**Background**
Growers and spraying contractors treat fields that are too wet, too steep or too tall for a tractor. They need a battery-powered agricultural spraying quadcopter that one or two people can bring on a farm pickup, fill, fly and take home.

**Goals**
- Carry 30 kg of liquid, with 300 N of thrust available from each rotor.
- Weigh no more than 35.5 kg with battery and no liquid.
- Fly at least 5 minutes from a full tank, with a fifth of the charge left.
- Spray up to 14 L/min, with droplet size set in flight independently of flow.
- Follow programmed rows, hold height over the crop and detect obstacles ahead.
- Travel within 1.2 x 1.2 x 1.0 m, between the pickup's wheel arches. Getting it ready takes no tools and opens no liquid line.
- Battery and tank come out by hand, without tools.

**Constraints**
- Battery: the 52 V, 28 Ah pack that customers already own: 9.5 kg, 254 x 160 x 293 mm over its handle, contacts facing down, with a spring hook on each side.
- Shocks of 3 g with a full tank, on landing or on the road. Thrown upward, the tank pulls with 1,000 N.
- IP65. Pesticide, hose washing, and parts heated to 60 °C by the sun.
- 1,000 aircraft a year.
- Works cost below 5,000 US dollars without battery.
- We have a machine shop, a moulding shop and an assembly hall. Within a day's drive are suppliers of sheet metal work, welding, forgings, castings, extrusions, composites, stampings, thermoformed and blown plastics, rotomouldings, rubber, printed parts, circuit boards and surface treatment.

**Design reasoning**

**What a full tank asks of four rotors**

At the target mass the aircraft takes off at 65.5 kg, so each rotor carries 161 N in hover and 300 N at full thrust. Ideal hover power falls as diameter grows. An 800 mm rotor would need 1.3 times the power of a 1,041 mm one and use up most of the endurance margin. I take 1,041 mm, with neighbouring shafts 1,450 mm apart, which leaves 409 mm between the discs.

Over 0.85 m² of disc, 161 N needs 1.4 kW ideally. At an assumed 60 % efficiency, motor losses included, and 3,000 rpm that is at most 7.5 N m. Full thrust needs at most 14 N m at 4,100 rpm. A bought outrunner rated 8 N m, 15 peak, drives the propeller directly. At 95 rpm/V it would reach 4,900 rpm unloaded, or 4,370 once full thrust has pulled the pack down to 46 V, so I plan no reducer.

**Getting 1.6 m of arms between the wheel arches**

Rigid arms measure 1.59 m across their tips. Arms that unplug would fit, but each would open a hose. So the arms fold, with hose and leads running through the joint.

If all four folded level, the front and rear tubes on each side would end up on the same line. I lean each hinge pin 20° from upright. The front arms then fold back and up, the rear arms forward and down, and the motors lie about 350 mm apart in height. Four forked nylon cradles with rubber liners hold the tubes.

**A ring instead of a latch**

At full thrust the fold carries 300 N x 0.63 m = 189 N m. With an over-centre latch opposite the pin, lift would tilt the joint about its upper edge, some 33 mm above pin and hook. Together they would carry 5.7 kN, and 0.1 mm of play would become 1.9 mm at the rotor.

Instead, a half shell on the frame and a plug on the arm close into a 2° cone, and a threaded ring is screwed over both. The ring stops on nothing but the cone, with 3 mm of travel left for wear. A spring pawl clicks into 18 teeth and must be held down to unscrew it. The 8 mm pin has 0.08 mm of play, so the cone takes the flight moment.

The arm is a 50 x 47 mm carbon tube. Where it leaves the plug it carries 166 N m, or 62 MPa. The slot for the speed controller's leads lies where the moment is under a third of that.

**A frame with two holes in it**

Tank and battery should lift straight out, so the frame is open from above. A carbon shell would be lighter, but its lay-up labour works against the price. I use one aluminium extrusion, 40 x 66 mm, for all four beams, with milled root blocks at the corners and 3 mm laser-cut plates above and below.

Each side beam carries 300 N x 0.705 m = 211 N m near its middle, or 26 MPa through its M5 holes. Where plate and beam meet, 180 N m over 69 mm gives 2.6 kN along each flange. Spring pins take it, so the screws only clamp.

The tank stands on rubber pads on the side beams. Its walls are 6 mm clear of them, and stiff raised ledges centre it with 2 mm of play. It is rotomoulded in HDPE, 3 mm thick; a blow mould is hard to pay back at 1,000 a year. A flat turn catch under each beam reaches 16 mm into a groove in the tank's flank. With 500 N at its tip, 22 mm beyond the beam's edge, the catch bends at 51 MPa.

The pack slides between two nylon guides, and its hooks snap into their windows. The socket floats on silicone mounts.

**Blades that pull with 6.7 kN**

Laid-up carbon blades would be stiffer, but 8,000 a year at this price calls for moulding. PBT with 30 % glass doesn't soften when wet as glass-filled nylon does. Each blade is moulded round an aluminium eye. At full thrust it pulls with 6.7 kN: about 28 MPa in the neck, before flap bending. That bending has still to be worked out, and the sum set against the plastic's fatigue strength at 60 °C.

An 8 mm shoulder screw holds the blade between two hub plates. In double shear it carries 67 MPa, with none of that on its thread.

**Droplets without a boom**

Pressure nozzles tie droplet size to flow, and a boom is one more thing to fold. I hang a spinning-disc atomiser under each motor, 328 mm below the blades, where the downwash carries the spray. Disc speed sets the droplets and the pumps set the flow.

Two 8 L/min diaphragm pumps feed the front and rear pairs. The 12 mm suction bore carries 16 L/min at 2.4 m/s. Each atomiser's stalk swings 50° aside; hanging straight, the rear ones would hit the front legs during folding.

**Legs**

A 3 g landing puts about 525 N on each leg. I bend them from 28 x 3 mm aluminium tube and join them by skids and cross braces. Ignoring that help, the stress at the upper bolt hole is about 90 MPa, or 180 if only two legs take the landing, against a yield of 240. Walls of 2 mm would save 0.7 kg, but two legs alone would then reach yield.

**Processes at 1,000 a year**

- Beams, root blocks and motor clamps start as extrusions, so most of the shape costs no cutting.
- The fold's shell, plug and ring and the leg sockets are die-cast with draft. Only their fits, their holes and the ring's thread are machined.
- Plates, hubs and catches are laser-cut.
- Covers and trays are moulded in ASA with 2.5 mm walls. Cradles and guides are glass-filled nylon.
- Motors, speed controllers, pumps, radars, arm tubes and the flight electronics are bought.

**Power, hoses and sensors**

Hover draws 190 A and full thrust 520 A for seconds, so the socket has two pins a pole. A distribution board in the tail feeds the rotors and, through fuses, the pumps, atomisers and 12 V converters. The flight controller has a 12 V converter of its own.

Leads and hoses run through beams, root blocks and arm tubes, past rubber edging. They have 200 mm to spare at each fold, and sealed couplings just beyond it. Two satellite antennas give position and heading, one radar looks down and one looks ahead.

**Order of assembly and service**

1. Legs, skids and braces.
2. Frame on its belly plates, then trays, board and pumps.
3. The loom, laid while the root blocks are open from above, then the decks.
4. Arms, coupled, pinned and locked, then atomisers and propellers.
5. Covers, labels, tank, catches and battery guides. The guides are screwed down round a pack, which gauges them.

Each pump comes off from below by four screws, one plug and two hoses. An arm comes off at its pin and couplings.

**Check against the brief**

The model that follows doesn't have the weight saving called for below, which comes before its release.

- 30 kg of liquid: not shown yet. As plain blocks the tank's two parts measure 15.6 + 20.3 = 36 L outside; what walls, chamfers and hollows leave of that must be worked out from the model, and the tank made larger if it is under 30 L. Flight at this load is to be tested.
- 300 N a rotor: to be tested. The motor has 15 N m against an estimated 14, but on the sagged pack only 270 rpm in hand for its losses. If it can't hold 4,100 rpm, it needs a winding with more rpm/V.
- 35.5 kg: missed. I estimate about 41.5 kg, most of the excess in frame and folds. With a full tank, hover then needs up to 8.2 N m, slightly over the motor's rating until some liquid is gone. About 6 kg must go; frame and folds weigh only about 9 kg by volume, so motor clamps, hubs and covers must get lighter too. The first 2 kg should bring hover within the rating, with its torque still to be measured. If thinner sections can't give it all, will the buyer pay for a carbon frame, accept the rest, or both?
- 5 minutes: to be tested. At the heavier mass hover draws about 217 A, and 22.4 Ah lasts 6.2 minutes.
- 14 L/min: the pumps are rated 16 together. Flow through the hoses and droplet size are to be tested.
- Rows, height and obstacles: to be tested.
- Travel size: met, about 1.04 x 0.88 x 0.81 m with blades and atomisers on. No tools, no line opened.
- Battery and tank by hand: met. The tank's self-sealing hose coupling is undone first.
- Customers' pack: met. The guides and socket are laid out round its 254 x 160 x 293 mm, with 245 mm between the guides for its 244 mm body.
- 3 g: the sums hold for the catches, at 51 MPa, and for the legs even if only two take the landing: 2 x 90 = 180 MPa, both against a yield of 240. That, folds, sockets, cradles, the pack's hooks and the tank's groove, with its HDPE at 60 °C, are to be tested.
- IP65: to be tested. It rests on sealed units, plugs and a varnished board; the covers only keep spray off.
- Pesticide, washing and 60 °C: to be tested. I estimate that blade flutter starts near 4,900 rpm at 60 °C, against 4,100 at full thrust. This is the first thing to prove.
- 1,000 a year: the processes suit it.
- Cost: not costed. Parts, tooling and labour must be added up against the 5,000 US dollars before release. The shared beam extrusion, rotomoulded tank, moulded blades and laser-cut plates serve it.

On the aircraft itself, only friction washers hold the stowed blades. So four bright hook-and-loop straps come with it, which are not drawn. One goes round the tube and blades of each arm and comes off whole before flight, as a loose end could reach the rotor.

One gap remains: there is no wired stop button. One that cuts the speed controllers must be added before release, where a hand reaches it clear of the rotors. The radio disarms the motors, and pulling the pack isolates them. The pack must be switched off at its own switch before anyone fills or folds. Yellow labels beside each fold say so, and so do yellow words hot-stamped into the filler cap, as glue doesn't hold on its polypropylene.

design.py (build123d, millimetres) builds the pieces and their assembly, and ends with product, the parts list, where each made piece names the folder of its shop programs. Its other words: bodies: what moves as one, the first standing still; joins: how the copies of a body hold; joints: a tree, each at 0 in the pose drawn; stops: copies that meet at the end of a range; followers: pushed along until they touch; cables: drawn only; order: each copy with the way it comes from, and how far; show: about six seconds of the product at work; limbs: a latch, tab or flap that bends as part of its piece; carries: the load of its use; yearly: how many are made in a year; spec: the ratings, loads, sizes and flows of such a product; drives: what moves each axis; tools: tool points with their payload; balances: it walks, flies, swims or balances. Part 1 of 5:

FILE: design.py
"""Folding spray quadcopter, 30 litre class. The nose points to -y, the filler lies at +x."""
import functools
import math
from collections import namedtuple

from build123d import *


Bore = namedtuple("Bore", "at along d depth thread", defaults=(0,))  # thread: the tapped depth
UP, DOWN = (0, 0, 1), (0, 0, -1)
SIDES = (1, -1)
PITCH = {2.5: 0.45, 3: 0.5, 4: 0.7, 5: 0.8, 6: 1, 10: 1.5, 20: 1}  # ISO metric coarse; M20 is fine
CLEAR = {2.5: 2.9, 3: 3.4, 4: 4.5, 5: 5.5, 6: 6.6, 10: 10.5}  # ISO 273 medium; M10 is close
DRAFT = 1.5
LEAN = math.tan(math.radians(DRAFT))
WALL = 2.5

# Frame. Corner sizes are given for the rear left corner; the others are that one turned over.
ARM_Z = 510
MOTOR_R = 2050 / 2
BEAM_W, BEAM_H, BEAM_R = 40, 66, 2.5
BEAM_WALL, RIB_T, RIB_W = 1.5, 6, 8
PLATE_T = 3
FRAME_X, SIDE_END, END_Y = 142, 157, 281
BEAM_X, BEAM_Y = FRAME_X + BEAM_W / 2, END_Y - BEAM_W / 2
FRAME_LOW, FRAME_TOP = ARM_Z - BEAM_H / 2, ARM_Z + BEAM_H / 2
BELLY_Z, DECK_Z = FRAME_LOW - PLATE_T, FRAME_TOP + PLATE_T
FACE_R, BLOCK_HALF = 345, 40
FACE_WALL, WEB_T, BLOCK_WALL, BOSS_R = 12, 6, 2.5, 5.5
SPIGOT_D, SPIGOT_L = 56, 48
CABLE_WINDOW, WINDOW_R, CABLE_X, EDGING_T, EDGING_LIP = (18, 50), 6, 164, 0.8, 1  # cable ways and their rubber edging
TONGUE_END, SIDE_SCREW_Y = 98, (108, 143)
SIDE_PIN_Y, FACE_PIN_ACROSS, FRAME_PIN = (120, 131), -20, (5, 10)
CLEAT, CLEAT_X, CLEAT_SCREW_X, CLEAT_PITCH = (17, 56), 184, 186, 40
INNER_SCREW_X, OUTER_SCREW_X = 55, 125
FACE_SCREW_ACROSS, CORNER_SCREW = (-34, 42), (148, 275)
STUB_SCREW_R = FACE_R - FACE_WALL / 2
TANK_FRONT_BAR, TANK_REAR_BAR = 175, (94, 138)  # like the side beams, 6 clear of the tank, which bulges 4 when full
DECK_END, DECK_HALF, BELLY_END, BELLY_HALF = 345, 80, 335, 135
TRAY_SCREW_Y, NUT_PAD = 322, 3.2
TAIL_WINDOWS = [((84, 36), 0), ((54, 36), 96), ((54, 36), -96)]  # size and x, under the tail tray
LEAD_SLOT, LEAD_SLOT_Y, LEAD_HOLE, PUMP_LEAD_Y = (56, 16), 294, 12, 297
SEAL_LAND = 1.5  # the tail deck reaches so far beyond the rear cover's seal
ANTENNA_AT, ANTENNA_D, ANTENNA_H = (196, 196), 27, 79
WHIP_AT, WHIP_D, WHIP_L = (203, 188), 8, 135
JACK_D, JACK_PITCH, JACK_L, JACK_HOLE = 6.35, 25.4 / 36, 8, 7  # the antennas screw onto SMA jacks, 1/4-36

# Arm cradles
CRADLE_Y, CRADLE_T, CRADLE_RIB, CRADLE_CELL = 133, 20, 3, 24
FORK_TILT, FORK_FINGER = 14, 16  # the fork opens along the tube's way
LINER_MOUTH = 72  # degrees to each lip; the tube lies aslant, and squeezes each lip by 1.9 as it passes
FORK_R, FORK_WALL, LINER_T, LINER_W = 30, 10, 3.5, 10
CRADLE_FOOT, CRADLE_SCREWS = (44, 60, 4), (33, 46)

# Landing gear
LEG_D, LEG_WALL, LEG_BEND_R = 28, 3, 60
LEG_SPLAY, LEG_RAKE = 16, 27.7
FOOT_D, FOOT_RUN, FOOT_RISE = 50, 21, 34
SKID_X, SKID_Z = (645 - FOOT_D) / 2, FOOT_D / 2
BEND_Y = (820 - FOOT_D) / 2 - LEG_BEND_R
SKID_HALF, COLLAR_L, COLLAR_D = 261, 24, 35
SPLICE_D, SPLICE_L = 21.8, 100
EAR_T, EAR_L, BOLT_GRIP = (4, 6), 10, 38
BRACE_D, BRACE_WALL, BRACE_Z, BRACE_GAP = 20, 1.5, 316, 25
SOCKET_D, SOCKET_L, SOCKET_FLOOR, SOCKET_SCREW, SOCKET_FLANGE, SOCKET_BOLT = 34, 44, 16, 23, 4, 34
TEE_D, TEE_W, TEE_SOCKET_D, TEE_REACH = 34, 18, 25, 46

# Fold. Sizes along the arm count from the hinge pin.
HINGE_R, HINGE_OFF, FOLD_ROLL, FOLD_ANGLE = 395, 36, 20, 135
WEDGE_D, WEDGE_TAPER, SHELL_GROOVES = 64, 2, range(26, 54, 6)
TAKE_UP, TURN_STOCK = 3, 0.4  # the sleeve can go so much further than it is drawn, to close 0.2 of play or wear
THREAD_D, THREAD_LEAD, THREAD_RIB, THREAD_START, THREAD_PHASE, THREAD_PLAY = 63, 8, (2.4, 0.9, 1.5), 65.7, 9, 0.2  # two starts; a rib is foot, crest and height
STUB_D, STUB_FLANGE, STUB_BORE, SHELL_L, SEAT_D, SEAT_TAPER = 66, 69, 46, 57, 54, 1.2
LUG_R, STUB_LUG, PLUG_LUG = 8.5, (13, 18.5), (6, 12.4)
PIN_D, PIN_PLAY_D, PIN_HEAD, PIN_GROOVE, CLIP_T, CLIP_D, BUSH_D, BUSH_L = 8, 0.08, 12, 6, 0.7, 12, 10, 6  # DIN 6799 size 6
PLUG_LAND, PLUG_RING, PLUG_CONE, PLUG_END, PLUG_TIP, PLUG_BORE, PLUG_SPLIT = 17, 62, 73.8, 78, 27, 46, 0.3
SLEEVE_START, SLEEVE_END, SLEEVE_D, NECK_D, SLEEVE_TRAVEL = 13, 95, (74, 70), 58, 48
SLEEVE_RIB, SLEEVE_RIB_X, NECK_NOTCHES, NECK_NOTCH = (42, 6, 4), 38, 6, (8, 9)
SLEEVE_GROOVE, SLEEVE_LAND, SLEEVE_RELIEF, RELIEF_D = (2.8, 1.3, 1.5), (62.5, 71), 7, 63.8  # its thread
FLUTES, FLUTE_R, FLUTE_L, FLUTE_ANGLES = 18, 34.75, 9, (-4, 4.5, 14.5)  # ratchet teeth in its mouth: steep face, end of the root, end of the ramp
PAWL_T, PAWL_W, PAWL_L, PAWL_TONGUE, PAWL_SCREW_X, PAWL_FREE = 0.8, 8, 54, (4, 11), (-50, -43), 39  # from the knee of its tip
PAWL_KNEE, PAWL_TILT, PAWL_TIP, PAWL_BEND, PAWL_BEND_R, PAWL_FLOOR, PAWL_PRESS = (16, 34.1), 3, 3.5, 30, 3.2, 30, 2.7
TUBE_D, TUBE_BORE, TUBE_START, TUBE_L = 50, 47, 20, 680
TUBE_PIN, TUBE_PIN_X = (4, 8), (32, 46)  # spring pins set the rotor upright and back up the glue

# Motor pod. Sizes count from where the motor's axis crosses the arm's.
CLAMP_X, CLAMP_WALL, CLAMP_LOW, JAW_W, SLIT = (-48, 52), 3, -38, 14, 2
PLATFORM_Z, PLATFORM_W, PLATFORM_T = 34, 76, 4
CLAMP_WINDOW, CLAMP_WINDOW_X, CLAMP_WINDOW_R, CLAMP_SCREW_X, JAW_SCREW_Z = (11, 32), (-22, 24), 4, (-36, 36), -32
CLAMP_HOLE, CLAMP_HOLE_X, CLAMP_HOLE_Z = 3, (1, 41), 9
HOSE_WAY, LINING_BORE, LINING_FLANGE = 22, 19, 25  # the couplings of hose and lead pass through it
MOTOR_SCREWS = (40, 66)
MOTOR_D, BELL_LOW, BELL_TOP, HUB_Z = 120, 47, 81, 82
STATOR_D, STATOR_BORE, STATOR_Z, STATOR_H, SLOTS, POLES = 111, 40, 51, 18, 36, 42
BELL_VENT_Z, MAGNET_Z = (BELL_TOP - 10, BELL_TOP - 5.5), (STATOR_Z - 1, STATOR_Z + STATOR_H + 1)
FLUX_RING_T, BELL_LIP = 2, 2  # the bell's skirt is a steel ring behind the magnets, bonded to a lip of the aluminium top
SHAFT_D, BEARING_D, BEARING_W, BEARING_Z = 15, 32, 9, (39, 62)  # bearing 6002
ESC_X, ESC_W, ESC_Z = (-188, -76), 58, (27, 51)
ESC_SLOT, ESC_SLOT_R, BOOT_T = (36, 22), 8, 1.5  # in the tube, for the controller's leads
PHASE_Y, PHASE_Z = (-10, 0, 10), 41
STRAP_X, STRAP_PITCH, STRAP_W, STRAP_SCREW_Y, STRAP_EAR = -137, 50, 14, 32.5, 4
TUBE_END = HINGE_R + TUBE_START + TUBE_L - MOTOR_R
CAP_L, CAP_D, CAP_SCREW_Z, LAMP_D, LAMP_FLANGE = 20, 56, -34, 36, 1.5

# Blade pivot: an ISO 7379 shoulder screw and a DIN 137 B wave washer
SHOULDER_SCREW_D = 8  # shoulder diameter, h8
SHOULDER_SCREW_L = 25  # shoulder length, +0.25 / 0
SHOULDER_SCREW_M = 6  # thread, major diameter
SHOULDER_SCREW_PITCH = 1  # thread pitch
SHOULDER_SCREW_B = 11  # thread length below the shoulder, neck included
SHOULDER_SCREW_NECK = 4.58  # neck diameter between thread and shoulder
SHOULDER_SCREW_NECKW = 2.6  # neck length, without thread
SHOULDER_SCREW_RELIEF = 2  # grinding relief under the head, where the shoulder doesn't guide
SHOULDER_SCREW_HEAD = 13  # head diameter
SHOULDER_SCREW_K = 5.5  # head height
SHOULDER_SCREW_HEX = 4  # hexagon socket, across flats
SHOULDER_SCREW_SOCKET = 3.3  # socket depth
WAVE_WASHER_OD = 15  # outer diameter
WAVE_WASHER_ID = 8.4  # inner diameter
WAVE_WASHER_T = 0.8  # sheet thickness
WAVE_WASHER_HIGH = 1.9  # working height, as drawn

# Propeller, 41 x 13.5 in
PROP_D, PROP_PITCH, PIVOT_R = 1041, 343, 42
HUB_W, HUB_T, HUB_TOP_W, HUB_TOP_T, WASHER_T = 30, 15, 24, 5, 0.5
ROOT_R = 24
HUB_SCREWS, PILOT_D = (26, 17), 12
PIVOT_SEAT, ROOT_PLAY, GATE_LAND = 4, 0.3, 0.35  # how deep the shoulder stands in the hub, and the play under the blade
ROOT_BUSH, EYE_D, EYE_FLANGE, EYE_RECESS = (10, 12), 20, (42, 5), (15.5, WAVE_WASHER_HIGH - ROOT_PLAY)  # across and long
EYE_KEYS, EYE_KEY_D, EYE_KEY_R = 10, 4.5, 16  # holes in the eye's flange
PRECONE = 1  # the blades rise by a degree, so that their pull takes over half of the bending
HUB_GAP = SHOULDER_SCREW_L - PIVOT_SEAT - HUB_TOP_T
ROOT_T = HUB_GAP - 2 * WASHER_T - ROOT_PLAY
BLADE_Z = HUB_Z + HUB_T + HUB_GAP - WASHER_T - ROOT_T / 2
# radius, leading edge, trailing edge, thickness, share of the helix angle
BLADE_ROWS = [(48, 22, -22, 6, 0), (62, 22, -23, 6, 0), (80, 23, -30, 5.5, 0.25), (105, 24, -42, 5.5, 0.6), (140, 26, -51, 5.5, 0.9), (180, 27, -52, 5.5, 1),
              (230, 25, -44, 5.5, 1), (290, 22, -35, 5.5, 1), (360, 19, -27, 5.5, 1), (430, 16, -20, 5.2, 1), (490, 13, -15, 3.5, 1), (PROP_D / 2, 9, -10, 2, 1)]
FOIL_NOSE, FOIL_TRIM = 0.6, 0.2  # the aerofoil is thickest at a quarter of its chord, and has its mass centre at 40 %

# Atomiser, under the motor
ADAPTER, ADAPTER_X = (76, 48), -4
MOUNT_H, MOUNT_SCREW, CLEVIS_GAP, CLEVIS_Y, CLEVIS_T = 29, (18, 6.5), 50, (-24, 18), 3
KNUCKLE_Y, KNUCKLE_H, KNUCKLE_FOOT = (-23.5, 16), 22, 3.5
KNUCKLE_PLAY, KNUCKLE_AXIS, KNUCKLE_SLOPE, STALK_SWING = 0.6, 12, 7.5, 50  # play between the cheeks, height of the pivot, and how far from it the back slopes
KNUCKLE_SCREW, KNUCKLE_HEAD, KNUCKLE_THREAD, KNUCKLE_SEAT = (5, 6), (9, 4, 2.5), (4, 8), 2.5  # shoulder screw: across, long and key; the depth of its seat
PLUNGER, PLUNGER_BALL, PLUNGER_STROKE, PLUNGER_AT, DETENT_D = (10, 19), 6, 2, (-16.5, 3), 4.5  # y and z from the pivot
STALK_D, STALK_BORE, STALK_THREAD, STALK_END, STALK_NECK = 22, 16, 20, 9, (19.5, 2, 8)
STALK_PITCH = PITCH[STALK_THREAD]
STALK_RELIEF, STALK_RELIEF_D, STALK_SOCKET = 2, 18.4, 12
MOUNT_TOP = CLAMP_LOW - PLATE_T
STALK_TOP, HOUSING_TOP, HOUSING_H, HOUSING_D, HOUSING_BRIM = MOUNT_TOP - MOUNT_H, -153, 53, 42, 46
SPINNER_D, SPINNER_L, SPINNER_SHAFT, SPINNER_SCREW_R = 28, 27, 5, 9.5
SPINNER_POCKET = SPINNER_D + 0.1  # the motor is bedded in heat-conducting silicone adhesive, 1.5 W/m K, and runs 1 K over the housing
CHANNEL_D, CHANNEL_R, CHANNEL_Z, NIPPLE_Y, SHROUD_SCREW_R = 3.3, 16.8, -21, 3.5, 17
LEAD_Y, GLAND = -5, (8, 8)  # the hole passes the plug of the motor's lead, and a split gland seals it
SHROUD_D, SHROUD_H, SHROUD_T, DISC_D, DISC_TEETH = 84, 9, 2.2, 88, 48
DISC_HUB, SHAFT_FLAT, SHAFT_THREAD, NUT_RECESS = (6, -3), 2, (4, 7), 13  # three pitches of thread stand through the nut
DIMPLES, DIMPLE_R, DIMPLE_D = 6, 31, 7
RING_BORE, RING_CORD, RING_SEAT = 4, 1, (6.2, 0.8)  # O-ring 4 x 1, squeezed by a fifth
SHROUD_TOP = HOUSING_TOP - HOUSING_H
DISC_Z = SHROUD_TOP - 17

# Covers. Rows run from the middle of the aircraft outward:
# y, half width, height of the side, crown x and z, foot of the spine x and z, its top x and z
CANOPY_ROWS = [(170, 175, 575, 118, 603, 66, 613, 44, 647), (285, 175, 575, 118, 603, 66, 613, 44, 647), (312, 175, 574, 118, 602, 66, 612, 44, 647),
               (332, 163, 569, 116, 597, 66, 606, 44, 633), (365, 146, 559, 109, 577, 66, 582, 44, 613), (397, 128, 551, 101, 555, 66, 557, 44, 594), (405, 114, 543, 93, 546, 66, 548, 43, 587)]
TAIL_ROWS = [(231, 175, 594, 130, 595, 85, 595, 40, 595), (325, 175, 594, 130, 595, 85, 595, 40, 595), (348, 175, 589, 130, 590, 85, 590, 40, 590),
             (368, 165, 584, 125, 585, 85, 585, 40, 585), (384, 146, 580, 115, 581, 80, 581, 40, 581), (392, 124, 575, 100, 576, 70, 576, 40, 576)]
Cover = namedtuple("Cover", "rows back blends well_y post post_top panel_top panel_h")
NOSE = Cover(CANOPY_ROWS, 178, (8, 11, 9, 13), 190, (100, 372), 548, 577, 73)
TAIL = Cover(TAIL_ROWS, 239, (5, 8, 8, 8), 252, (136, 357), 565, 571, 68)
COVERS = {"nose": NOSE, "tail": TAIL}
RIM_Y, RIM_Z, RIM_RISE = 283, 488, 7.5
TRAY_TIP, WELL_X = 8, 162
PANEL_W, PANEL_R, PANEL_LAP, TAIL_LAMP, TAIL_LAMP_Y = 88, 17, 4, 36, -8
HATCH_W, HATCH_Y = 54, (368, 386)
SEAL_T, SEAL_GAP = 3, 2.2  # sponge tape on the edge of each cover, squeezed by a quarter
SOCKET_WINDOW, HOSE_HOLE = (96, 33), (146, 332, 14)
GROMMET_FLANGE, GROMMET_LIP = 2.5, 1

# Tank. Sizes count from the middle of its shoulder.
TANK_Y, TANK_Z, TANK_WALL = -18, 549, 3
TANK_TOP, TANK_WAIST, TANK_CHAMFER, TANK_CORNER = (430, 304, 119), 62, 34, 42
TANK_BODY, TANK_BODY_Y, TANK_BODY_CORNER = (272, 257, 291), -22.5, 26
BUMP, BUMP_Y, BUMP_Z = (38, 47, 2.5), 56, (-200, -125)
TROUGH, TROUGH_TOP = (94, 10), -30
GRIP_DEEP, GRIP_HALF, GRIP_Z = 22, (52, 34), (-40, 34)
LOCATOR, LOCATOR_X, LOCATOR_Z, LEDGE, LEDGE_Z = (28, 47, 4), 80, -57, (120, 24, 4), -24  # pads at its corners and under its shoulders, where it is stiff, centre it in the frame, 2 clear
SCOOP_HALF, SCOOP_IN, SCOOP_DROP, SCOOP_RIM = 62, 38, 32, 6
SUMP_Z, OUTLET_Y, OUTLET_HOLE = -314, -72, 25
FILLER_AT, FILLER_TILT, FILLER_D, FILLER_PITCH, FILLER_BORE = (194, 0, 151), 30, 124, 8, 98
FILLER_CAP_D, FILLER_CAP_H, CAP_SKIRT_R, CAP_LUG, CAP_LUG_X = 140, 29, 67.8, (4, 10), 9
# The filler's thread is 3.2 deep, with flanks at 15 degrees: a neck 1 % over still takes the cap, and one 1 % under engages 1.8 with 1.3 of float.
NECK_RIB, NECK_TURNS, NECK_THREAD_Z, CAP_PLAY = (4, 2.3, 3.2), 1.5, -17.8, 0.7
CAP_GROOVE, CAP_RELIEF, CAP_RELIEF_D = (4.7, 3, 3.2), 10, 132
CAP_LEAD_IN, CAP_LEDGE = 2, 0.4  # the relief ends so far short of the roof
CAP_SEAT, GASKET_T, GASKET_BORE, STRAINER_DEPTH = 3.4, 5, 106, 55  # soft sponge, squeezed by a third
LABEL, LABEL_R = (16, 40, 0.25), 315  # one on the deck by each fold
OUTLET_DROP, OUTLET_L, OUTLET_BORE = -16, 40, 12
VENT_X, VENT_D, VENT_H, VENT_CAP_D, VENT_CAP_LOW = -99, 46, 13, 55, -9.5
VENT_RIB, VENT_GROOVE, VENT_PITCH, VENT_THREAD_Z, VENT_PLAY, VENT_RELIEF, VENT_RELIEF_D = (2.2, 0.81, 1.2), (2.6, 1.21, 1.2), 4, -8, 0.4, 5, 49.6
VENT_SEAT, VENT_GASKET_T, VENT_GASKET_BORE, VENT_HOLE = 2.1, 3, 26, 8
TICK_Y, TICK_L = -92, 14
UPPER_TICKS, LOWER_TICKS = (20, 38, 56, 74, 92, 108), (-215, -181, -147, -113, -45)  # the floor of the flank's groove is the mark between the last two
PAD = (30, 170, TANK_Z - FRAME_TOP)

# Tank catches, one flat under each side beam. Sizes count from the pivot, in the middle of the beam.
CATCH_T, CATCH_PLAY, CATCH_SWING = 5, 0.3, 45
CATCH_REACH, CATCH_TIP_Y, CATCH_HANDLE = 42, (-14, -44), (15, 70)  # the tongue lies abreast of the full tank's mass centre; the handle's width and reach
CATCH_BUSH, CATCH_FLANGE, CATCH_SCREW = 8, (14, 1.5), 4
CATCH_R, CATCH_PLUNGER, CATCH_BALL, CATCH_STROKE, CATCH_DETENT = 20, (5, 12), 3, 0.9, 2.2  # a ball plunger stands so far ahead of the pivot, and a stop screw of the same thread behind it
CATCH_Z = FRAME_LOW - CATCH_PLAY - CATCH_T
FLANK_GROOVE, FLANK_GROOVE_R, FLANK_GROOVE_DRAFT, TONGUE_PLAY = (24, 22), (4, 6), 2, 1.5  # along each flank of the tank, behind the beam: high and deep; the radii of its back and mouth; the play under the tongue
FLANK_GROOVE_Z = CATCH_Z - TONGUE_PLAY + FLANK_GROOVE[0] / 2 - TANK_Z

# Battery and supply
BATTERY_Y, BATTERY, BATTERY_LOW, BATTERY_SHOULDER, BATTERY_TOP = 190, (244, 92), 350, 592, 628
GUIDE_W, GUIDE_LOW, GUIDE_FACE, GUIDE_T, GUIDE_END, GUIDE_SCREW_X = 34, 480, 122.5, 3.5, 176, 168
LEAD_IN, RAIL_T = (6, 12), 4.6  # the foot of the pack and of its rails find the guides from 6 off
LATCH_W, LATCH_TRAVEL, LATCH_TAIL_Z = 16, 3.5, (14, 20)
HANDLE_X, HANDLE_FOOT, HANDLE_BAR, HANDLE_GAP = 91, (28, 24, 8), (16, 4), 3.5
HANDLE_LEG, HANDLE_LIFT, HANDLE_RAMP, HANDLE_STOP, FINGER_DISH = (12, 10), 15, 10, (4, 8), (120, 60, -10)
HOOK_Z, HOOK_REACH = (-26, -16.3), 3.6  # from the pack's shoulder and side
PLUG_GAP, PLUG_SEAL, SEAL_WEB = 2, (88, 24, 3), 2  # the battery stands on its guides, and squeezes its sponge seal onto the socket by a third
PLUG_Y, PLUG_Z, PLUG_PIN_X, PLUG_PIN, DATA_BLADE, MAIN_LEAD_Z, CELLS = 263, 598, (13, 35), (8, 20), (6, 14, 16), 570, 14  # two pins a pole
SOCKET, SOCKET_EAR, SOCKET_BRIM, BRIM_Z, BRIM_GASKET_T = (92, 28), 4, (102, 40), 589, 5  # the cover squeezes the sponge gasket to 3.5
FLOAT_D, FLOAT_FLANGE, FLOAT_SLEEVE = 11, (13.5, 2), 6  # the socket floats 1.2 each way on two silicone mounts
BOARD, BOARD_R, BOARD_Y, BOARD_Z, BOARD_T, BOARD_SCREWS = (230, 86), 4, 334, 498, 2, (176, 60)
TERMINAL_Y, TERMINAL_H, MOTOR_TERMINAL_X, MOTOR_TERMINAL_Y, MOTOR_LUG = 318, 18, 103, (300, 315, 330, 345), (14, 9)
SPRAY_PLUG, SPRAY_PLUG_X, SPRAY_PLUG_Y = (17, 30), 60, (312, 334, 356)  # M12, for 52 V
SMALL_PLUG, SMALL_PLUG_X, SMALL_PLUG_Y = (10, 16), {"controller": 36, "battery": 12, "lamp": -12, "hub": -36}, 370  # M8, for 12 V
PIN_PITCH, PIN_PLAY = 2.54, 0.25
TERMINAL_PINS, MOTOR_TERMINAL_PINS = ([(PIN_PITCH * (i - (n - 1) / 2), PIN_PITCH * (j - (n - 1) / 2), 1.5) for i in range(n) for j in range(n)] for n in (5, 4))  # x, y and hole
SPRAY_PLUG_PINS = [(-2.5, 2.5, 1.6), (2.5, 2.5, 1.6), (-1.5, -2.5, 0.9), (1.5, -2.5, 0.9)]  # minus, plus and the CAN pair
SMALL_PLUG_PINS = [(1.7, 1.5, 1), (-1.7, 1.5, 1), (-1.7, -1.5, 1), (1.7, -1.5, 1)]  # likewise
COUPLINGS = {"Motor plug": (13, 45), "Lead plug": (7.5, 40), "Signal plug": (6, 34), "Hose union": (14, 36)}  # in-line: across and long
IN_LINE_X, IN_LINE = -480, {"plus": ("Motor plug", 8, 4), "minus": ("Motor plug", -8, 4), "hose": ("Hose union", 0, -11), "atomiser": ("Lead plug", -5, 16), "signal": ("Signal plug", 5, 16)}  # in each tube, by its fold
STALK_UNION, STALK_PLUG, PUMP_PLUG = (-70, NIPPLE_Y, 2), (-105, -9, 8), (-245, 458)  # in the tube over each atomiser, and y and z over each pump

# Under the nose
PUMP_X, PUMP_Z, PUMP_Y, PUMP_SCREWS, PUMP_PORT_Y = 94, 399, -283, (58, 56), -332
PUMP_SPACER, PUMP_PLATE, PUMP_PORT, METER_PORT, METER_L = 20, (270, 104), 24, 22, 56
PUMP_TOP = BELLY_Z - PUMP_SPACER - PLATE_T
PUMP_FOOT, SPACER_D, CLINCH_HOLE = 15, 8, 5.4
SUCTION_HOSE, PUMP_HOSE = 16, 12  # on the suction side, 16 L/min runs at 2.4 m/s in the one and 8 L/min at 2.7 in the other
CAMERA, CAMERA_Y, CAMERA_Z, CAMERA_PIVOT, CAMERA_LUG = (110, 38, 48), -366, 431, 462, 29
BRACKET_T, BRACKET_L, BRACKET_SCREW, LENS_D, LENS_AT = 2, 22, 6, 18, [(-35, 2), (0, -4), (35, 2)]
RADAR, RADAR_TILT, RADAR_OUT, RADAR_DROP, RADAR_SCREWS = (70, 80, 22), 14, 32, 10, (54, 68)
ALTIMETER, ALTIMETER_Y, ALTIMETER_Z = (52, 66, 16), 12, -38
HOLDER_L, HOLDER_T = 56, 4

# Under the canopy: size and place on the deck
CONTROLLER, HUB_BOX, RTK_BOX, RADIO_BOX = (72, 50, 20), (56, 44, 16), (50, 44, 15), (52, 24, 14)
CONTROLLER_AT, HUB_AT, RTK_AT, RADIO_AT = (0, -214), (-92, -214), (92, -214), (0, -331)
BOX_EAR, BOX_EAR_T, DAMPER_T = 5, 3, 4
TEES, TEE_PORT, TEE_HALF, TEE_LUG = [(28, -322, 492), (-28, -305, 508)], 20, 7, 11  # for the front arms and for the rear arms
TEE_RUN, RADAR_LEAD_Z = 44, 362  # a pressure hose turns this far before its tee, and the obstacle radar's lead crosses over the radar at this height


def sin(degrees):
    return math.sin(math.radians(degrees))


def cos(degrees):
    return math.cos(math.radians(degrees))


def tan(degrees):
    return math.tan(math.radians(degrees))


def on_arm(along, across):
    """A place on the rear left corner, from its distance along the arm and across it."""
    return ((along - across) * cos(45), (along + across) * cos(45))


def grid(size):
    return [(sx * size[0] / 2, sy * size[1] / 2) for sx in SIDES for sy in SIDES]


def both_sides(points):
    return [(side * x, y) for x, y in points for side in SIDES]


def rod(at, along, d, length, end_d=None):
    plane = Plane(origin=at, z_dir=along)
    return Solid.make_cone(d / 2, end_d / 2, length, plane) if end_d else Solid.make_cylinder(d / 2, length, plane)


def slab(xs, ys, zs):
    return Solid.make_box(*(abs(b - a) for a, b in (xs, ys, zs)), Plane((min(xs), min(ys), min(zs))))


def outline(points, plane=Plane.XY):
    """A face through corners (u, v) or (u, v, radius)."""
    edges, ends = [], []
    for before, here, after in zip([points[-1], *points], points, [*points[1:], points[0]]):
        corner = Vector(*here[:2])
        back, on = ((Vector(*p[:2]) - corner).normalized() for p in (before, after))
        radius, half = here[2] if len(here) > 2 else 0, back.get_angle(on) / 2
        ends.append((corner + back * (radius / tan(half)), corner + on * (radius / tan(half))))
        if radius:
            edges.append(Edge.make_three_point_arc(ends[-1][0], corner + (back + on).normalized() * (radius / sin(half) - radius), ends[-1][1]))
    edges += [Edge.make_line(a[1], b[0]) for a, b in zip(ends, [*ends[1:], ends[0]]) if (a[1] - b[0]).length > 1e-6]
    face = Face(Wire(edges))
    return plane * (face if face.normal_at().Z > 0 else -face)


def mirrored(half):
    """A whole outline from its right half."""
    return [*half, *((-p[0], *p[1:]) for p in reversed(half))]


def turned(points, axis=Axis.Z, arc=360):
    """A solid of revolution: (radius, height) about Z, or (length, radius) about X."""
    return Solid.revolve(outline(points, Plane.XY if axis == Axis.X else Plane.XZ), arc, axis)


def prism(points, plane, start, end):
    return Solid.extrude(outline(points, plane.offset(start)), plane.z_dir * (end - start))


def helical_rib(radius, rib, lead, start, turns):
    """A right-handed thread's rib round z, from +x at the height start; cut from a bore, it leaves the groove."""
    foot, crest, height = rib
    sunk = foot / 2 + (foot - crest) / 4 / height
    section = outline([(radius - 0.5, start - sunk), (radius + height, start - crest / 2), (radius + height, start + crest / 2), (radius - 0.5, start + sunk)], Plane.XZ)
    return Solid.sweep(section, Wire([Edge.make_helix(lead, lead * turns, radius, (0, 0, start))]), is_frenet=True)


def tapered(size, radius, plane, height, draft=DRAFT):
    """A rounded rectangle on a plane that narrows by its draft toward height."""
    less = abs(height) * tan(draft)
    rims = [outline(mirrored([(size[0] / 2 - i, i - size[1] / 2, r), (size[0] / 2 - i, size[1] / 2 - i, r)]), plane.offset(z)).outer_wire()
            for z, i, r in ((0, 0, radius), (height, less, radius and max(radius - less, 0.3)))]
    return Solid.make_loft(rims, ruled=True)


def drill(bores):
    """Cuts holes in the part being built. A tapped one goes on at its core size, to the drill's point."""
    for bore in bores:
        core = bore.d - PITCH[bore.d] if bore.thread else bore.d
        mouth = [(bore.d / 2, 0), (bore.d / 2, bore.thread)] if bore.thread else []
        rest = [(core / 2, bore.thread), (core / 2, bore.depth), (0, bore.depth + 0.3 * core)] if bore.depth > bore.thread else [(0, bore.depth)]
        add(Plane(origin=bore.at, z_dir=bore.along) * turned([(0, 0), *mouth, *rest]), mode=Mode.SUBTRACT)


def cut(*tools):
    add(list(tools), mode=Mode.SUBTRACT)


def keep(tool):
    add(tool, mode=Mode.INTERSECT)


def eased(rows, at, blend):
    """The row at a station: straight between the given rows, with each knee rounded over blend."""
    def straight(s):
        k = max(0, min(len(rows) - 2, sum(r[0] <= s for r in rows) - 1))
        return [a + (b - a) * (s - rows[k][0]) / (rows[k + 1][0] - rows[k][0]) for a, b in zip(rows[k], rows[k + 1])]
    return [sum(column) / 9 for column in zip(*(straight(at + blend * k / 4) for k in range(-4, 5)))]


def hull(half_section, start, end, blends, inset, lean):
    """A smooth body along y. half_section(y) gives the right half, up or down from its open edge toward the middle;
    blends round its corners, inset moves the skin inward, and lean tips the end face for draft."""
    wires, count = [], round((end - start) / 7)
    for k in range(count + 1):
        y = start + (end - inset - start) * k / count
        here, ahead, behind = ([Vector(*p) for p in mirrored(half_section(y + dy))] for dy in (0, 2, -2))
        way = 1 if here[1].Y > here[0].Y else -1
        corners = []
        for i, p in enumerate(here):
            normals = [Vector(-(b - a).Y, (b - a).X).normalized() * way for a, b in zip(here[max(i - 1, 0):i + 1], here[max(i - 1, 0) + 1:i + 2])]
            normal = sum(normals, Vector()).normalized()
            slope = (ahead[i] - behind[i]).dot(normal) / 4
            p = p + normal * (inset * math.hypot(1, slope) / normal.dot(normals[0]))
            corners.append(Vector(p.X, y - lean * (p.Y - RIM_Z), p.Y))
        edges, last = [], corners[0]
        for a, p, b, size in zip(corners, corners[1:], corners[2:], [*blends, *reversed(blends)]):
            into, out = (p + (q - p).normalized() * min(size, 0.45 * (q - p).length) for q in (a, b))
            edges += [Edge.make_line(last, into), Edge.make_bezier(into, p, out)]
            last = out
        wires.append(Wire([*edges, Edge.make_line(last, corners[-1]), Edge.make_line(corners[-1], corners[0])]))
    return Solid.make_loft(wires)


def rounded_block(plan, front, side, radius, inset=0, facets=()):
    """A block with these three views, less any facets (point, normal), all edges rounded, its skin moved in by inset."""
    with BuildPart() as block:
        for plane, view in ((Plane.XY, plan), (Plane.XZ, front), (Plane.YZ, side)):
            with BuildSketch(plane):
                add(outline(view))
                offset(amount=-radius, kind=Kind.INTERSECTION)
            extrude(amount=600, both=True, mode=Mode.ADD if view is plan else Mode.INTERSECT)
        for point, normal in facets:
            split(bisect_by=Plane(origin=point, z_dir=normal).offset(-radius), keep=Keep.BOTTOM)
        offset(amount=radius - inset, kind=Kind.ARC)
    return block.part.solid()


# ---------------------------------------------------------------- frame
DIAGONAL = Vector(cos(45), cos(45), 0)
LEG_KNEE = Vector(BEND_Y + LEG_BEND_R * cos(LEG_RAKE), LEG_BEND_R * (1 + sin(LEG_RAKE)))
LEG_UP = Vector(-sin(LEG_RAKE), cos(LEG_RAKE))


def leg_plane(sx, sy):
    """The plane of a leg: x along the skid toward its end, y up the splay."""
    along, up = Vector(0, sy, 0), Vector(-sx * sin(LEG_SPLAY), 0, cos(LEG_SPLAY))
    return Plane(origin=(sx * SKID_X, 0, SKID_Z), x_dir=along, z_dir=along.cross(up))


def leg_run(z):
    """How far up the straight of a leg a height lies."""
    return ((z - SKID_Z) / cos(LEG_SPLAY) - LEG_KNEE.Y) / LEG_UP.Y


def on_leg(sx, sy, z, toward):
    """A plane square to a leg at a height, its x turned toward a direction."""
    plane = leg_plane(sx, sy)
    at, up = plane.from_local_coords(LEG_KNEE + LEG_UP * leg_run(z)), plane.x_dir * LEG_UP.X + plane.y_dir * LEG_UP.Y
    return Plane(origin=at, x_dir=Vector(toward) - up * up.dot(Vector(toward)), z_dir=up)


LEG_TOP = on_leg(1, 1, BELLY_Z, UP)
LEG_LEAN = LEG_TOP.z_dir.get_angle(Vector(UP))
LEG_SCREWS = sorted(tuple(LEG_TOP.from_local_coords((0, side * SOCKET_SCREW, 0)))[:2] for side in SIDES)
BLOCK_SCREWS = [*(on_arm(STUB_SCREW_R, across) for across in FACE_SCREW_ACROSS), CORNER_SCREW]
BEAM_SCREWS = [(BEAM_X, y) for y in SIDE_SCREW_Y] + [(OUTER_SCREW_X, BEAM_Y)]
BLOCK_PIN = on_arm(STUB_SCREW_R, FACE_PIN_ACROSS)
FRAME_PINS = [*((BEAM_X, y) for y in SIDE_PIN_Y), BLOCK_PIN]
BLOCK_EDGE = [(SIDE_END + BLOCK_HALF / cos(45), SIDE_END), on_arm(FACE_R, -BLOCK_HALF), (FACE_R / cos(45) - END_Y, END_Y)]


def beam_section():
    u, v = BEAM_W / 2 - BEAM_WALL, BEAM_H / 2 - BEAM_WALL
    rib, side_rib = BEAM_H / 2 - RIB_T, BEAM_W / 2 - RIB_T
    upper = [(u, 18), (side_rib, 18), (side_rib, v), (RIB_W / 2, v), (RIB_W / 2, rib), (-RIB_W / 2, rib), (-RIB_W / 2, v), (-u, v)]
    with BuildSketch() as section:
        RectangleRounded(BEAM_W, BEAM_H, BEAM_R)
        add(outline([(a, b, 1) for a, b in (*upper, *((a, -b) for a, b in reversed(upper)))]), mode=Mode.SUBTRACT)  # screw ribs
    return section.face()


def rib_bores(stations, d=4, thread=8):
    return [Bore((end * x, 0, side * BEAM_H / 2), (0, 0, -side), d, 8, thread) for x in stations for end in (SIDES if x else [1]) for side in SIDES]


# The catch's holes are in both ribs, so that a beam fits either way up; the upper ones let the driver at the plunger, and the tank pad shuts them.
SIDE_BEAM_BORES = [*rib_bores(SIDE_SCREW_Y), *rib_bores(SIDE_PIN_Y, FRAME_PIN[0], 0), *rib_bores([0], CATCH_SCREW), *rib_bores([CATCH_R], CATCH_PLUNGER[0]),
                   *(Bore((end * CRADLE_Y + x, BEAM_W / 2, z), (0, -1, 0), 4, 8, 8) for end in SIDES for x, z in grid(CRADLE_SCREWS))]
CROSS_BEAM_BORES = rib_bores((INNER_SCREW_X, OUTER_SCREW_X))


def profile(section, start, end, bores=()):
    """A length of an extruded section along x."""
    with BuildPart() as bar:
        extrude(Plane.YZ.offset(start) * section, end - start, dir=(1, 0, 0))
        drill(bores)
    return bar.part


def make_side_beam():
    return profile(beam_section(), -SIDE_END, SIDE_END, SIDE_BEAM_BORES)


def make_cross_beam():
    return profile(beam_section(), -FRAME_X, FRAME_X, CROSS_BEAM_BORES)


def block_section():
    """A hollow corner: a thick face and an inner web carry the stub, bosses take the screws."""
    web, rib = FACE_R - SPIGOT_L, SPIGOT_D / 2 + 5
    edge = [(FRAME_X, SIDE_END), *BLOCK_EDGE, (FRAME_X, END_Y)]
    with BuildSketch() as rooms:
        add(outline(edge))
        offset(amount=-BLOCK_WALL, kind=Kind.INTERSECTION)
        for along, across in (((FACE_R - FACE_WALL, FACE_R), (-60, 70)), ((web, web + WEB_T), (-60, rib + BLOCK_WALL)), ((web, FACE_R), (rib, rib + BLOCK_WALL))):
            add(outline([on_arm(along[i], across[j]) for i, j in ((0, 0), (1, 0), (1, 1), (0, 1))]), mode=Mode.SUBTRACT)
        (inner_x, inner_y), (outer_x, outer_y) = LEG_SCREWS
        with Locations((inner_x - 8, inner_y)):
            SlotCenterToCenter(16, 2 * BOSS_R, mode=Mode.SUBTRACT)
        with Locations((outer_x, outer_y - 8)):
            SlotCenterToCenter(16, 2 * BOSS_R, rotation=90, mode=Mode.SUBTRACT)
        with Locations((CORNER_SCREW[0] - 5, CORNER_SCREW[1] + 5)):
            RectangleRounded(20, 20, 4, mode=Mode.SUBTRACT)
        with Locations((CLEAT_SCREW_X, END_Y)):
            RectangleRounded(9, 12, 2, mode=Mode.SUBTRACT)
    with BuildSketch() as section:
        add(outline([(*p, 1.5) for p in edge]))
        for room in rooms.faces():
            add(offset(offset(room, -1.5, mode=Mode.PRIVATE), 1.5, mode=Mode.PRIVATE), mode=Mode.SUBTRACT)
    return section.face()


BLOCK_BORES = [bore for side in SIDES for bore in (
    *(Bore((*at, side * BEAM_H / 2), (0, 0, -side), 4, 12, 9) for at in BLOCK_SCREWS),
    *(Bore((*at, side * BEAM_H / 2), (0, 0, -side), 5, 15, 12) for at in LEG_SCREWS),
    Bore((*on_arm(STUB_SCREW_R, 0), side * BEAM_H / 2), (0, 0, -side), CLEAR[5], 8),
    Bore((*BLOCK_PIN, side * BEAM_H / 2), (0, 0, -side), FRAME_PIN[0], 8),
    Bore((CLEAT_SCREW_X, END_Y, side * CLEAT_PITCH / 2), (0, -1, 0), 3, 7, 7))]
BLOCK_WINDOWS = [Plane(origin=(CABLE_X, y, 0), x_dir=(1, 0, 0), z_dir=(0, way, 0)) for y, way in ((SIDE_END, -1), (END_Y, 1))]


def make_root_block():
    with BuildPart() as block:
        extrude(block_section(), BEAM_H / 2, both=True)
        seat = SPIGOT_D / 2
        cut(Plane(origin=DIAGONAL * FACE_R, z_dir=-DIAGONAL) * turned([(0, 0), (seat + 0.5, 0), (seat, 0.5), (seat, SPIGOT_L + 1), (0, SPIGOT_L + 1)]))
        for wall in BLOCK_WINDOWS:
            with BuildSketch(wall):
                RectangleRounded(*CABLE_WINDOW, WINDOW_R)
            extrude(amount=BLOCK_WALL + 2, both=True, mode=Mode.SUBTRACT)
        drill(BLOCK_BORES)
    return block.part


def make_edging(window, wall):
    """A rubber channel round a cable window or lead slot; z = 0 is the wall's outer face."""
    with BuildPart() as edging:
        for more, z, height, mode in ((0, 0, -wall, Mode.ADD), (EDGING_LIP, 0, EDGING_T, Mode.ADD), (EDGING_LIP, -wall, -EDGING_T, Mode.ADD),
                                      (-EDGING_T, EDGING_T, -wall - 2 * EDGING_T, Mode.SUBTRACT)):
            with BuildSketch(Plane.XY.offset(z)):
                RectangleRounded(*(size + 2 * more for size in window), WINDOW_R + more)
            extrude(amount=height, mode=mode)
    return edging.part


CLEAT_SCREWS = [(CLEAT_SCREW_X - CLEAT_X, side * CLEAT_PITCH / 2) for side in SIDES]

def cleat_sketch():
    with BuildSketch() as cleat:
        RectangleRounded(*CLEAT, 3)
        with Locations(CLEAT_SCREWS):
            Circle(CLEAR[3] / 2, mode=Mode.SUBTRACT)
    return cleat.face()


def make_cover_cleat():
    """It keeps the side of a cover from spreading off its seal."""
    return flat_piece(cleat_sketch(), PLATE_T)


def box_screws(size, at):
    return [(at[0] + side * (size[0] / 2 + BOX_EAR), at[1]) for side in SIDES]


BOX_SCREWS = [p for size, at in ((HUB_BOX, HUB_AT), (RTK_BOX, RTK_AT), (RADIO_BOX, RADIO_AT)) for p in box_screws(size, at)]
PLATE_TAPS = {"nose deck": [*((x, y, 3) for x, y in both_sides([(WELL_X, NOSE.well_y)])), *((-x, -y, 3) for x, y in BOX_SCREWS)],
              "nose belly": [(0, -CAMERA_Y + side * BRACKET_SCREW, 3) for side in SIDES],
              "tail deck": [(x, y, 3) for x, y in both_sides([(WELL_X, TAIL.well_y), (GUIDE_SCREW_X, BATTERY_Y)])],
              "tail belly": []}


def plate_bores(kind):
    jacks = both_sides({"nose deck": [ANTENNA_AT], "nose belly": [WHIP_AT]}.get(kind, []))
    return [*(Bore((x, y, PLATE_T), DOWN, d, PLATE_T + 1, PLATE_T + 1) for x, y, d in PLATE_TAPS[kind]),
            *(Bore((x, y, PLATE_T), DOWN, d, PLATE_T + 1) for d, places in ((JACK_HOLE, jacks), (FRAME_PIN[0], both_sides(FRAME_PINS))) for x, y in places)]


def lead_slot():
    return outline(mirrored([(LEAD_SLOT[0] / 2, LEAD_SLOT_Y + side * LEAD_SLOT[1] / 2, WINDOW_R) for side in (-1, 1)]))


def plate_sketch(kind):
    """One of the four plates that tie beams and root blocks together, drawn as for the tail."""
    end, level = kind.split()
    inner = [(FRAME_X, TANK_FRONT_BAR, 4), (FRAME_X, TONGUE_END, 4)] if end == "nose" else [(FRAME_X + 10, TANK_REAR_BAR[0])]
    start = TONGUE_END if end == "nose" else TANK_REAR_BAR[0]
    reach = {"nose deck": [(DECK_HALF, END_Y, 5), (DECK_HALF - 12, DECK_END, 10)], "tail deck": [],
             "nose belly": [(BELLY_HALF, END_Y, 3), (BELLY_HALF, BELLY_END, 12), (16, BELLY_END, 6), (16, 13 - CAMERA_Y, 4)],
             "tail belly": [(BELLY_HALF, END_Y, 3), (BELLY_HALF, BELLY_END, 12)]}[kind]
    with BuildSketch() as sheet:
        add(outline(mirrored([*inner, (FRAME_X + BEAM_W, start, 4), (FRAME_X + BEAM_W, SIDE_END, 1), *((*p, 1.5) for p in BLOCK_EDGE), *reach])))
        if end == "tail":
            well_end = TAIL.back - SEAL_LAND if level == "deck" else END_Y - BEAM_W
            add(outline(mirrored([(FRAME_X - 1, TANK_REAR_BAR[1], 6), (FRAME_X - 1, well_end, 6)])), mode=Mode.SUBTRACT)
        elif level == "belly":
            add(outline(mirrored([(FRAME_X - 16, TANK_FRONT_BAR + 16, 10), (FRAME_X - 16, END_Y - BEAM_W, 10)])), mode=Mode.SUBTRACT)
        holes = [(4, [*BEAM_SCREWS, *BLOCK_SCREWS, (INNER_SCREW_X, BEAM_Y)] + [(INNER_SCREW_X, TRAY_SCREW_Y)] * (level == "belly")), (5, [*LEG_SCREWS, on_arm(STUB_SCREW_R, 0)])]
        for size, places in holes:
            with Locations(both_sides(places)):
                Circle(CLEAR[size] / 2, mode=Mode.SUBTRACT)
        if end == "nose":
            add(lead_slot(), mode=Mode.SUBTRACT)
        if kind == "tail belly":
            add([Pos(x, (END_Y + BELLY_END) / 2 - 2) * rounded_face(size, 8) for size, x in TAIL_WINDOWS], mode=Mode.SUBTRACT)
        if kind == "nose belly":
            with Locations(both_sides([(PUMP_X, PUMP_LEAD_Y)])):
                Circle(LEAD_HOLE / 2, mode=Mode.SUBTRACT)
    return sheet.face()


def flat_piece(sketch, thickness, bores=()):
    with BuildPart() as plate:
        extrude(sketch, thickness, dir=UP)
        drill(bores)
    return plate.part


def make_nose_deck():
    return flat_piece(plate_sketch("nose deck"), PLATE_T, plate_bores("nose deck"))


def make_nose_belly_plate():
    return flat_piece(plate_sketch("nose belly"), PLATE_T, plate_bores("nose belly"))


def make_tail_deck():
    return flat_piece(plate_sketch("tail deck"), PLATE_T, plate_bores("tail deck"))


def make_tail_belly_plate():
    return flat_piece(plate_sketch("tail belly"), PLATE_T, plate_bores("tail belly"))


def rounded_face(size, radius):
    return outline(mirrored([(size[0] / 2, -size[1] / 2, radius), (size[0] / 2, size[1] / 2, radius)]))


def make_tank_pad():
    return flat_piece(rounded_face(PAD, 5), PAD[2])


def make_warning_label():
    """It says that the pack must be off before anyone fills or folds."""
    return flat_piece(rounded_face(LABEL, 2), LABEL[2])


CATCH_EYE = Bore((0, 0, CATCH_T), DOWN, CATCH_BUSH, CATCH_T + 2)
CATCH_DETENTS = [Bore((-CATCH_R * sin(turn), -CATCH_R * cos(turn), CATCH_T), DOWN, CATCH_DETENT, CATCH_T + 1) for turn in (0, CATCH_SWING)]


def catch_sketch():
    """Shut, on the left side: the tongue points inboard and the handle forward. The stop screw's head stands in the notch behind the pivot."""
    head, edge, (rear, front), (width, reach) = CAP_HEAD[CATCH_PLUNGER[0]][0] / 2, BEAM_W / 2, CATCH_TIP_Y, CATCH_HANDLE
    root = CATCH_R - head - 2
    foot = Vector(head, root).rotate(Axis.Z, -CATCH_SWING)
    notch = [(edge, foot.Y + (edge - foot.X) / tan(CATCH_SWING), 1), (foot.X, foot.Y, 3), (-head, root, 3), (-head, CATCH_R + 3.5, 1)]
    handle = [(edge - width, front, 6), (edge - width, -reach, 7), (edge, -reach, 7)]
    return outline([(-CATCH_REACH, rear, 8), (-CATCH_REACH, front, 8), *handle, *notch])


def make_tank_catch():
    """Its tongue lies over the floor of the tank's groove, and bears up against the beam; the plunger's ball keeps it shut or open. The right one is the left one turned over."""
    return flat_piece(catch_sketch(), CATCH_T, [CATCH_EYE, *CATCH_DETENTS])


CATCH_BUSH_L = CATCH_T + CATCH_PLAY


def catch_bush_profile():
    bore, r, flange, top = CATCH_SCREW / 2 + 0.1, CATCH_BUSH / 2 - 0.04, CATCH_FLANGE[0] / 2, CATCH_BUSH_L + CATCH_FLANGE[1]
    return [(bore, 0), (r - 0.3, 0), (r, 0.3), (r, CATCH_BUSH_L), (flange, CATCH_BUSH_L), (flange, top), (bore, top)]


def make_catch_bush():
    """It is screwed tight on the beam, at z = 0; the catch turns on it, greased, and lies on its flange."""
    return revolved(catch_bush_profile())


def rib_between(low, high):
    """A drafted rib between two rectangles (x0, x1, y, half thickness, z)."""
    return Solid.make_loft([Wire.make_polygon([(x0, y - t, z), (x1, y - t, z), (x1, y + t, z), (x0, y + t, z)]) for x0, x1, y, t, z in (low, high)], ruled=True)


GUIDE_HOLES = [(LEG_SCREWS[0][0], 0, 6.5), (GUIDE_SCREW_X, 0, CLEAR[3])]


def latch_window():
    """The battery's hook springs out under its upper edge."""
    low, high = (BATTERY_SHOULDER + z - DECK_Z for z in HOOK_Z)
    return slab((GUIDE_FACE - 40, GUIDE_FACE + GUIDE_T + 1), (-LATCH_W / 2 - 1, LATCH_W / 2 + 1), (low - 2, high + 0.3))


def make_battery_guide():
    top, low = BATTERY_SHOULDER - DECK_Z, GUIDE_LOW - DECK_Z
    with BuildPart() as guide:
        add(rib_between((GUIDE_FACE, GUIDE_END, 0, GUIDE_W / 2, 0), (GUIDE_FACE + 0.04, GUIDE_END - 0.2, 0, GUIDE_W / 2 - 0.04, GUIDE_T)))
        for z, reach in ((top, GUIDE_END - 12), (low, FRAME_X - 2)):
            less = abs(z) * 0.04 / GUIDE_T
            add(rib_between((GUIDE_FACE, GUIDE_FACE + GUIDE_T, 0, GUIDE_W / 2, 0), (GUIDE_FACE + less, GUIDE_FACE + GUIDE_T - less, 0, GUIDE_W / 2 - less, z)))
            add([rib_between((GUIDE_FACE + 2, reach, side * 12, 1.5, 0), (GUIDE_FACE + 2, GUIDE_FACE + 9, side * 12, 1.5 - less, z)) for side in SIDES])
        cut(latch_window(), *(rod((x, y, 0), UP, d, GUIDE_T) for x, y, d in GUIDE_HOLES))
    return guide.part


# ---------------------------------------------------------------- cradles
def fold_plane(heading, roll):
    """At a hinge: x along the arm, y toward the side it folds to, z along the pin."""
    return Plane(Pos(0, 0, ARM_Z) * Rot(0, 0, heading) * Pos(HINGE_R, 0, 0) * Rot(roll, 0, 0))


def fork_centre():
    """Where the folded tube crosses its cradle, from the middle of the cradle's foot; it beds on the back of the liner."""
    folded = Plane(fold_plane(-45, FOLD_ROLL).location * Pos(0, HINGE_OFF) * Rot(0, 0, FOLD_ANGLE) * Pos(0, -HINGE_OFF))
    at = folded.origin + folded.x_dir * ((CRADLE_Y - folded.origin.Y) / folded.x_dir.Y)
    return at.X - FRAME_X - BEAM_W + FORK_R - LINER_T - TUBE_D / 2 - 0.3, at.Z - ARM_Z


FORK = Plane(origin=(fork_centre()[0], 0, fork_centre()[1]), x_dir=(cos(FORK_TILT), 0, sin(FORK_TILT)), z_dir=(0, -1, 0))


def fork_gap(more):
    return [(60, FORK_R + more), (-FORK_R - more, FORK_R + more, FORK_R + more - 0.5), (-FORK_R - more, -FORK_R - more, FORK_R + more - 0.5), (60, -FORK_R - more)]


def make_cradle():
    half, outer = CRADLE_T / 2, FORK_R + FORK_WALL
    fork = [(p.X, p.Z) for p in (FORK.from_local_coords(q) for q in ((-16, -outer), (FORK_FINGER, -outer), (FORK_FINGER, outer), (-30, outer)))]
    edge = [(1, -27), (14, -27), (*fork[0], 6), (*fork[1], 2), (*fork[2], 2), (*fork[3], 22), (1, 22)]
    rise = Vector(*fork[3]) - Vector(1, 22)
    with BuildSketch() as cells:
        add(outline([p[:2] for p in edge]))
        offset(amount=-CRADLE_RIB, kind=Kind.INTERSECTION)
        add(Plane.XZ.to_local_coords(outline(fork_gap(3.5), FORK)), mode=Mode.SUBTRACT)
        with Locations((0, -3)):
            Rectangle(360, CRADLE_RIB, rotation=math.degrees(math.atan2(rise.Y, rise.X)) - 4, mode=Mode.SUBTRACT)
        with Locations([(x, 0) for x in range(2, 100, CRADLE_CELL)]):
            Rectangle(CRADLE_RIB, 400, mode=Mode.SUBTRACT)
    with BuildPart() as cradle:
        for side in SIDES:
            add(Solid.extrude_taper(outline(edge, Plane.XZ) if side > 0 else -outline(edge, Plane.XZ), (0, -side * half, 0), 1))
            foot = [Wire.make_polygon([(x, side * y, z) for x, z in ((0, -h), (t, -h), (t, h), (0, h))]) for y, t, h in
                    ((0, CRADLE_FOOT[2] + 0.15, CRADLE_FOOT[1] / 2), (CRADLE_FOOT[0] / 2, CRADLE_FOOT[2] - 0.05, CRADLE_FOOT[1] / 2 - 0.5))]
            add(Solid.make_loft(foot, ruled=True))
        for side in SIDES:
            for cell in (c for c in cells.faces() if c.area > 60):
                face = Plane.XZ.offset(side * half) * cell
                cut(Solid.extrude_taper(face if face.normal_at().Y * side > 0 else -face, (0, side * (half - CRADLE_RIB / 2), 0), 1))
            cut(Solid.make_loft([outline(fork_gap(more), FORK.offset(side * y)).outer_wire() for more, y in ((0, 0), (0.1, LINER_W / 2), (1.5, half + 1))], ruled=True))
        cut(*(rod((0, y, z), (1, 0, 0), CLEAR[4], CRADLE_FOOT[2] + 1) for y, z in grid(CRADLE_SCREWS)))
    return cradle.part


def liner_sketch():
    """A rubber U whose lips close behind the folded tube, backed by the fork's fingers."""
    outer, inner, end = FORK_R - 0.1, FORK_R - LINER_T, FORK_FINGER - 1
    lip = (inner * cos(LINER_MOUTH), inner * sin(LINER_MOUTH))
    mouth = [(0, 0), (lip[0], -lip[1]), (lip[0] + 1, -lip[1]), (end, -inner), (end, inner), (lip[0] + 1, lip[1]), lip]
    with BuildSketch() as liner:
        Circle(outer)
        Rectangle(end, 2 * outer, align=(Align.MIN, Align.CENTER))
        with Locations((end, 0)):
            Rectangle(outer, 2 * outer, align=(Align.MIN, Align.CENTER), mode=Mode.SUBTRACT)
        Circle(inner, mode=Mode.SUBTRACT)
        add(outline(mouth), mode=Mode.SUBTRACT)
    return liner.face()


def make_cradle_liner():
    return flat_piece(liner_sketch(), LINER_W)


# ---------------------------------------------------------------- landing gear
LEG_STRAIGHT = leg_run(BELLY_Z) - SOCKET_FLOOR
BRACE_AT = on_leg(1, 1, BRACE_Z, (-1, 0, 0))
BRACE_WAY = BRACE_AT.to_local_coords(BRACE_AT.origin + Vector(-1, 0, 0))
BRACE_HALF = BRACE_AT.origin.X - BRACE_GAP


def leg_bolts():
    """Through the leg, at its socket and at its brace."""
    plane, bores = leg_plane(1, 1), []
    for seat, drop in ((Plane(LEG_TOP.location * Rot(0, 0, 90)), SOCKET_BOLT), (BRACE_AT, 0)):
        start, end = (plane.to_local_coords(seat.from_local_coords((0, y, -drop))) for y in (-LEG_D / 2, LEG_D / 2))
        bores.append(Bore(tuple(start), tuple((end - start).normalized()), CLEAR[4], LEG_D + 1))
    return bores


def bent_tube(d, bore, run, rise):
    """Round the bend of a leg, with a straight before and after it."""
    with BuildPart() as tube:
        with BuildLine():
            Line((BEND_Y - run, 0), (BEND_Y, 0))
            JernArc((BEND_Y, 0), (1, 0), LEG_BEND_R, 90 + LEG_RAKE)
            Line(LEG_KNEE, LEG_KNEE + LEG_UP * rise)
        with BuildSketch(Plane.YZ.offset(BEND_Y - run)):
            Circle(d / 2)
            if bore:
                Circle(bore / 2, mode=Mode.SUBTRACT)
        sweep()
    return tube.part


def leg(hand):
    with BuildPart() as tube:
        add(bent_tube(LEG_D, LEG_D - 2 * LEG_WALL, BEND_Y - SKID_HALF, LEG_STRAIGHT))
        drill(leg_bores(hand))
    return tube.part


def leg_bores(hand):
    return [b._replace(at=(*b.at[:2], hand * b.at[2]), along=(*b.along[:2], hand * b.along[2])) for b in leg_bolts()]


def make_leg_a():
    return leg(1)


def make_leg_b():
    return leg(-1)


def make_foot_sleeve():
    return bent_tube(FOOT_D, LEG_D, FOOT_RUN, FOOT_RISE)


def tube(d, wall, length):
    with BuildPart() as piece:
        with BuildSketch(Plane.YZ):
            Circle(d / 2)
            Circle(d / 2 - wall, mode=Mode.SUBTRACT)
        extrude(amount=length / 2, both=True)
    return piece.part


def make_skid():
    return tube(LEG_D, LEG_WALL, 2 * SKID_HALF)


def make_skid_splice():
    return tube(SPLICE_D, LEG_WALL, SPLICE_L)


def make_brace():
    return tube(BRACE_D, BRACE_WALL, 2 * BRACE_HALF)


def pinch_ring(bore, outer):
    """A ring with two ears toward +x, the upper for a screw's head and the lower for its thread."""
    with BuildSketch() as ring:
        Circle(outer / 2)
        add(outline([(0, -SLIT / 2 - EAR_T[1]), (outer / 2 + EAR_L, -SLIT / 2 - EAR_T[1], 2), (outer / 2 + EAR_L, SLIT / 2 + EAR_T[0], 2), (0, SLIT / 2 + EAR_T[0])]))
        Circle(bore / 2, mode=Mode.SUBTRACT)
    return ring.face()


def pinch_clamp(section, length, outer, bores):
    with BuildPart() as clamp:
        add(profile(section, -length / 2, length / 2, bores))
        cut(slab((-length, length), (0, outer), (-SLIT / 2, SLIT / 2)))
    return clamp.part


def pinch_screw(x, outer):
    return Vector(x, outer / 2 + EAR_L / 2, SLIT / 2 + EAR_T[0])


def pinch_bores(x, outer):
    at = pinch_screw(x, outer)
    return [Bore(tuple(at), DOWN, CLEAR[4], EAR_T[0] + 0.2), Bore((x, at.Y, -SLIT / 2), DOWN, 4, EAR_T[1] + 1, EAR_T[1] + 1)]


def make_skid_collar():
    return pinch_clamp(pinch_ring(LEG_D, COLLAR_D), COLLAR_L, COLLAR_D, pinch_bores(0, COLLAR_D))


SOCKET_FACE = Plane(origin=(0, 0, 0), x_dir=(cos(LEG_LEAN), 0, -sin(LEG_LEAN)), z_dir=(sin(LEG_LEAN), 0, cos(LEG_LEAN)))
SOCKET_BORES = [*(Bore((0, side * SOCKET_SCREW, 0), tuple(-SOCKET_FACE.z_dir), CLEAR[5], SOCKET_FLANGE + 0.5) for side in SIDES),
                Bore((-BOLT_GRIP / 2 - 1, 0, -SOCKET_BOLT), (1, 0, 0), CLEAR[4], BOLT_GRIP + 2)]
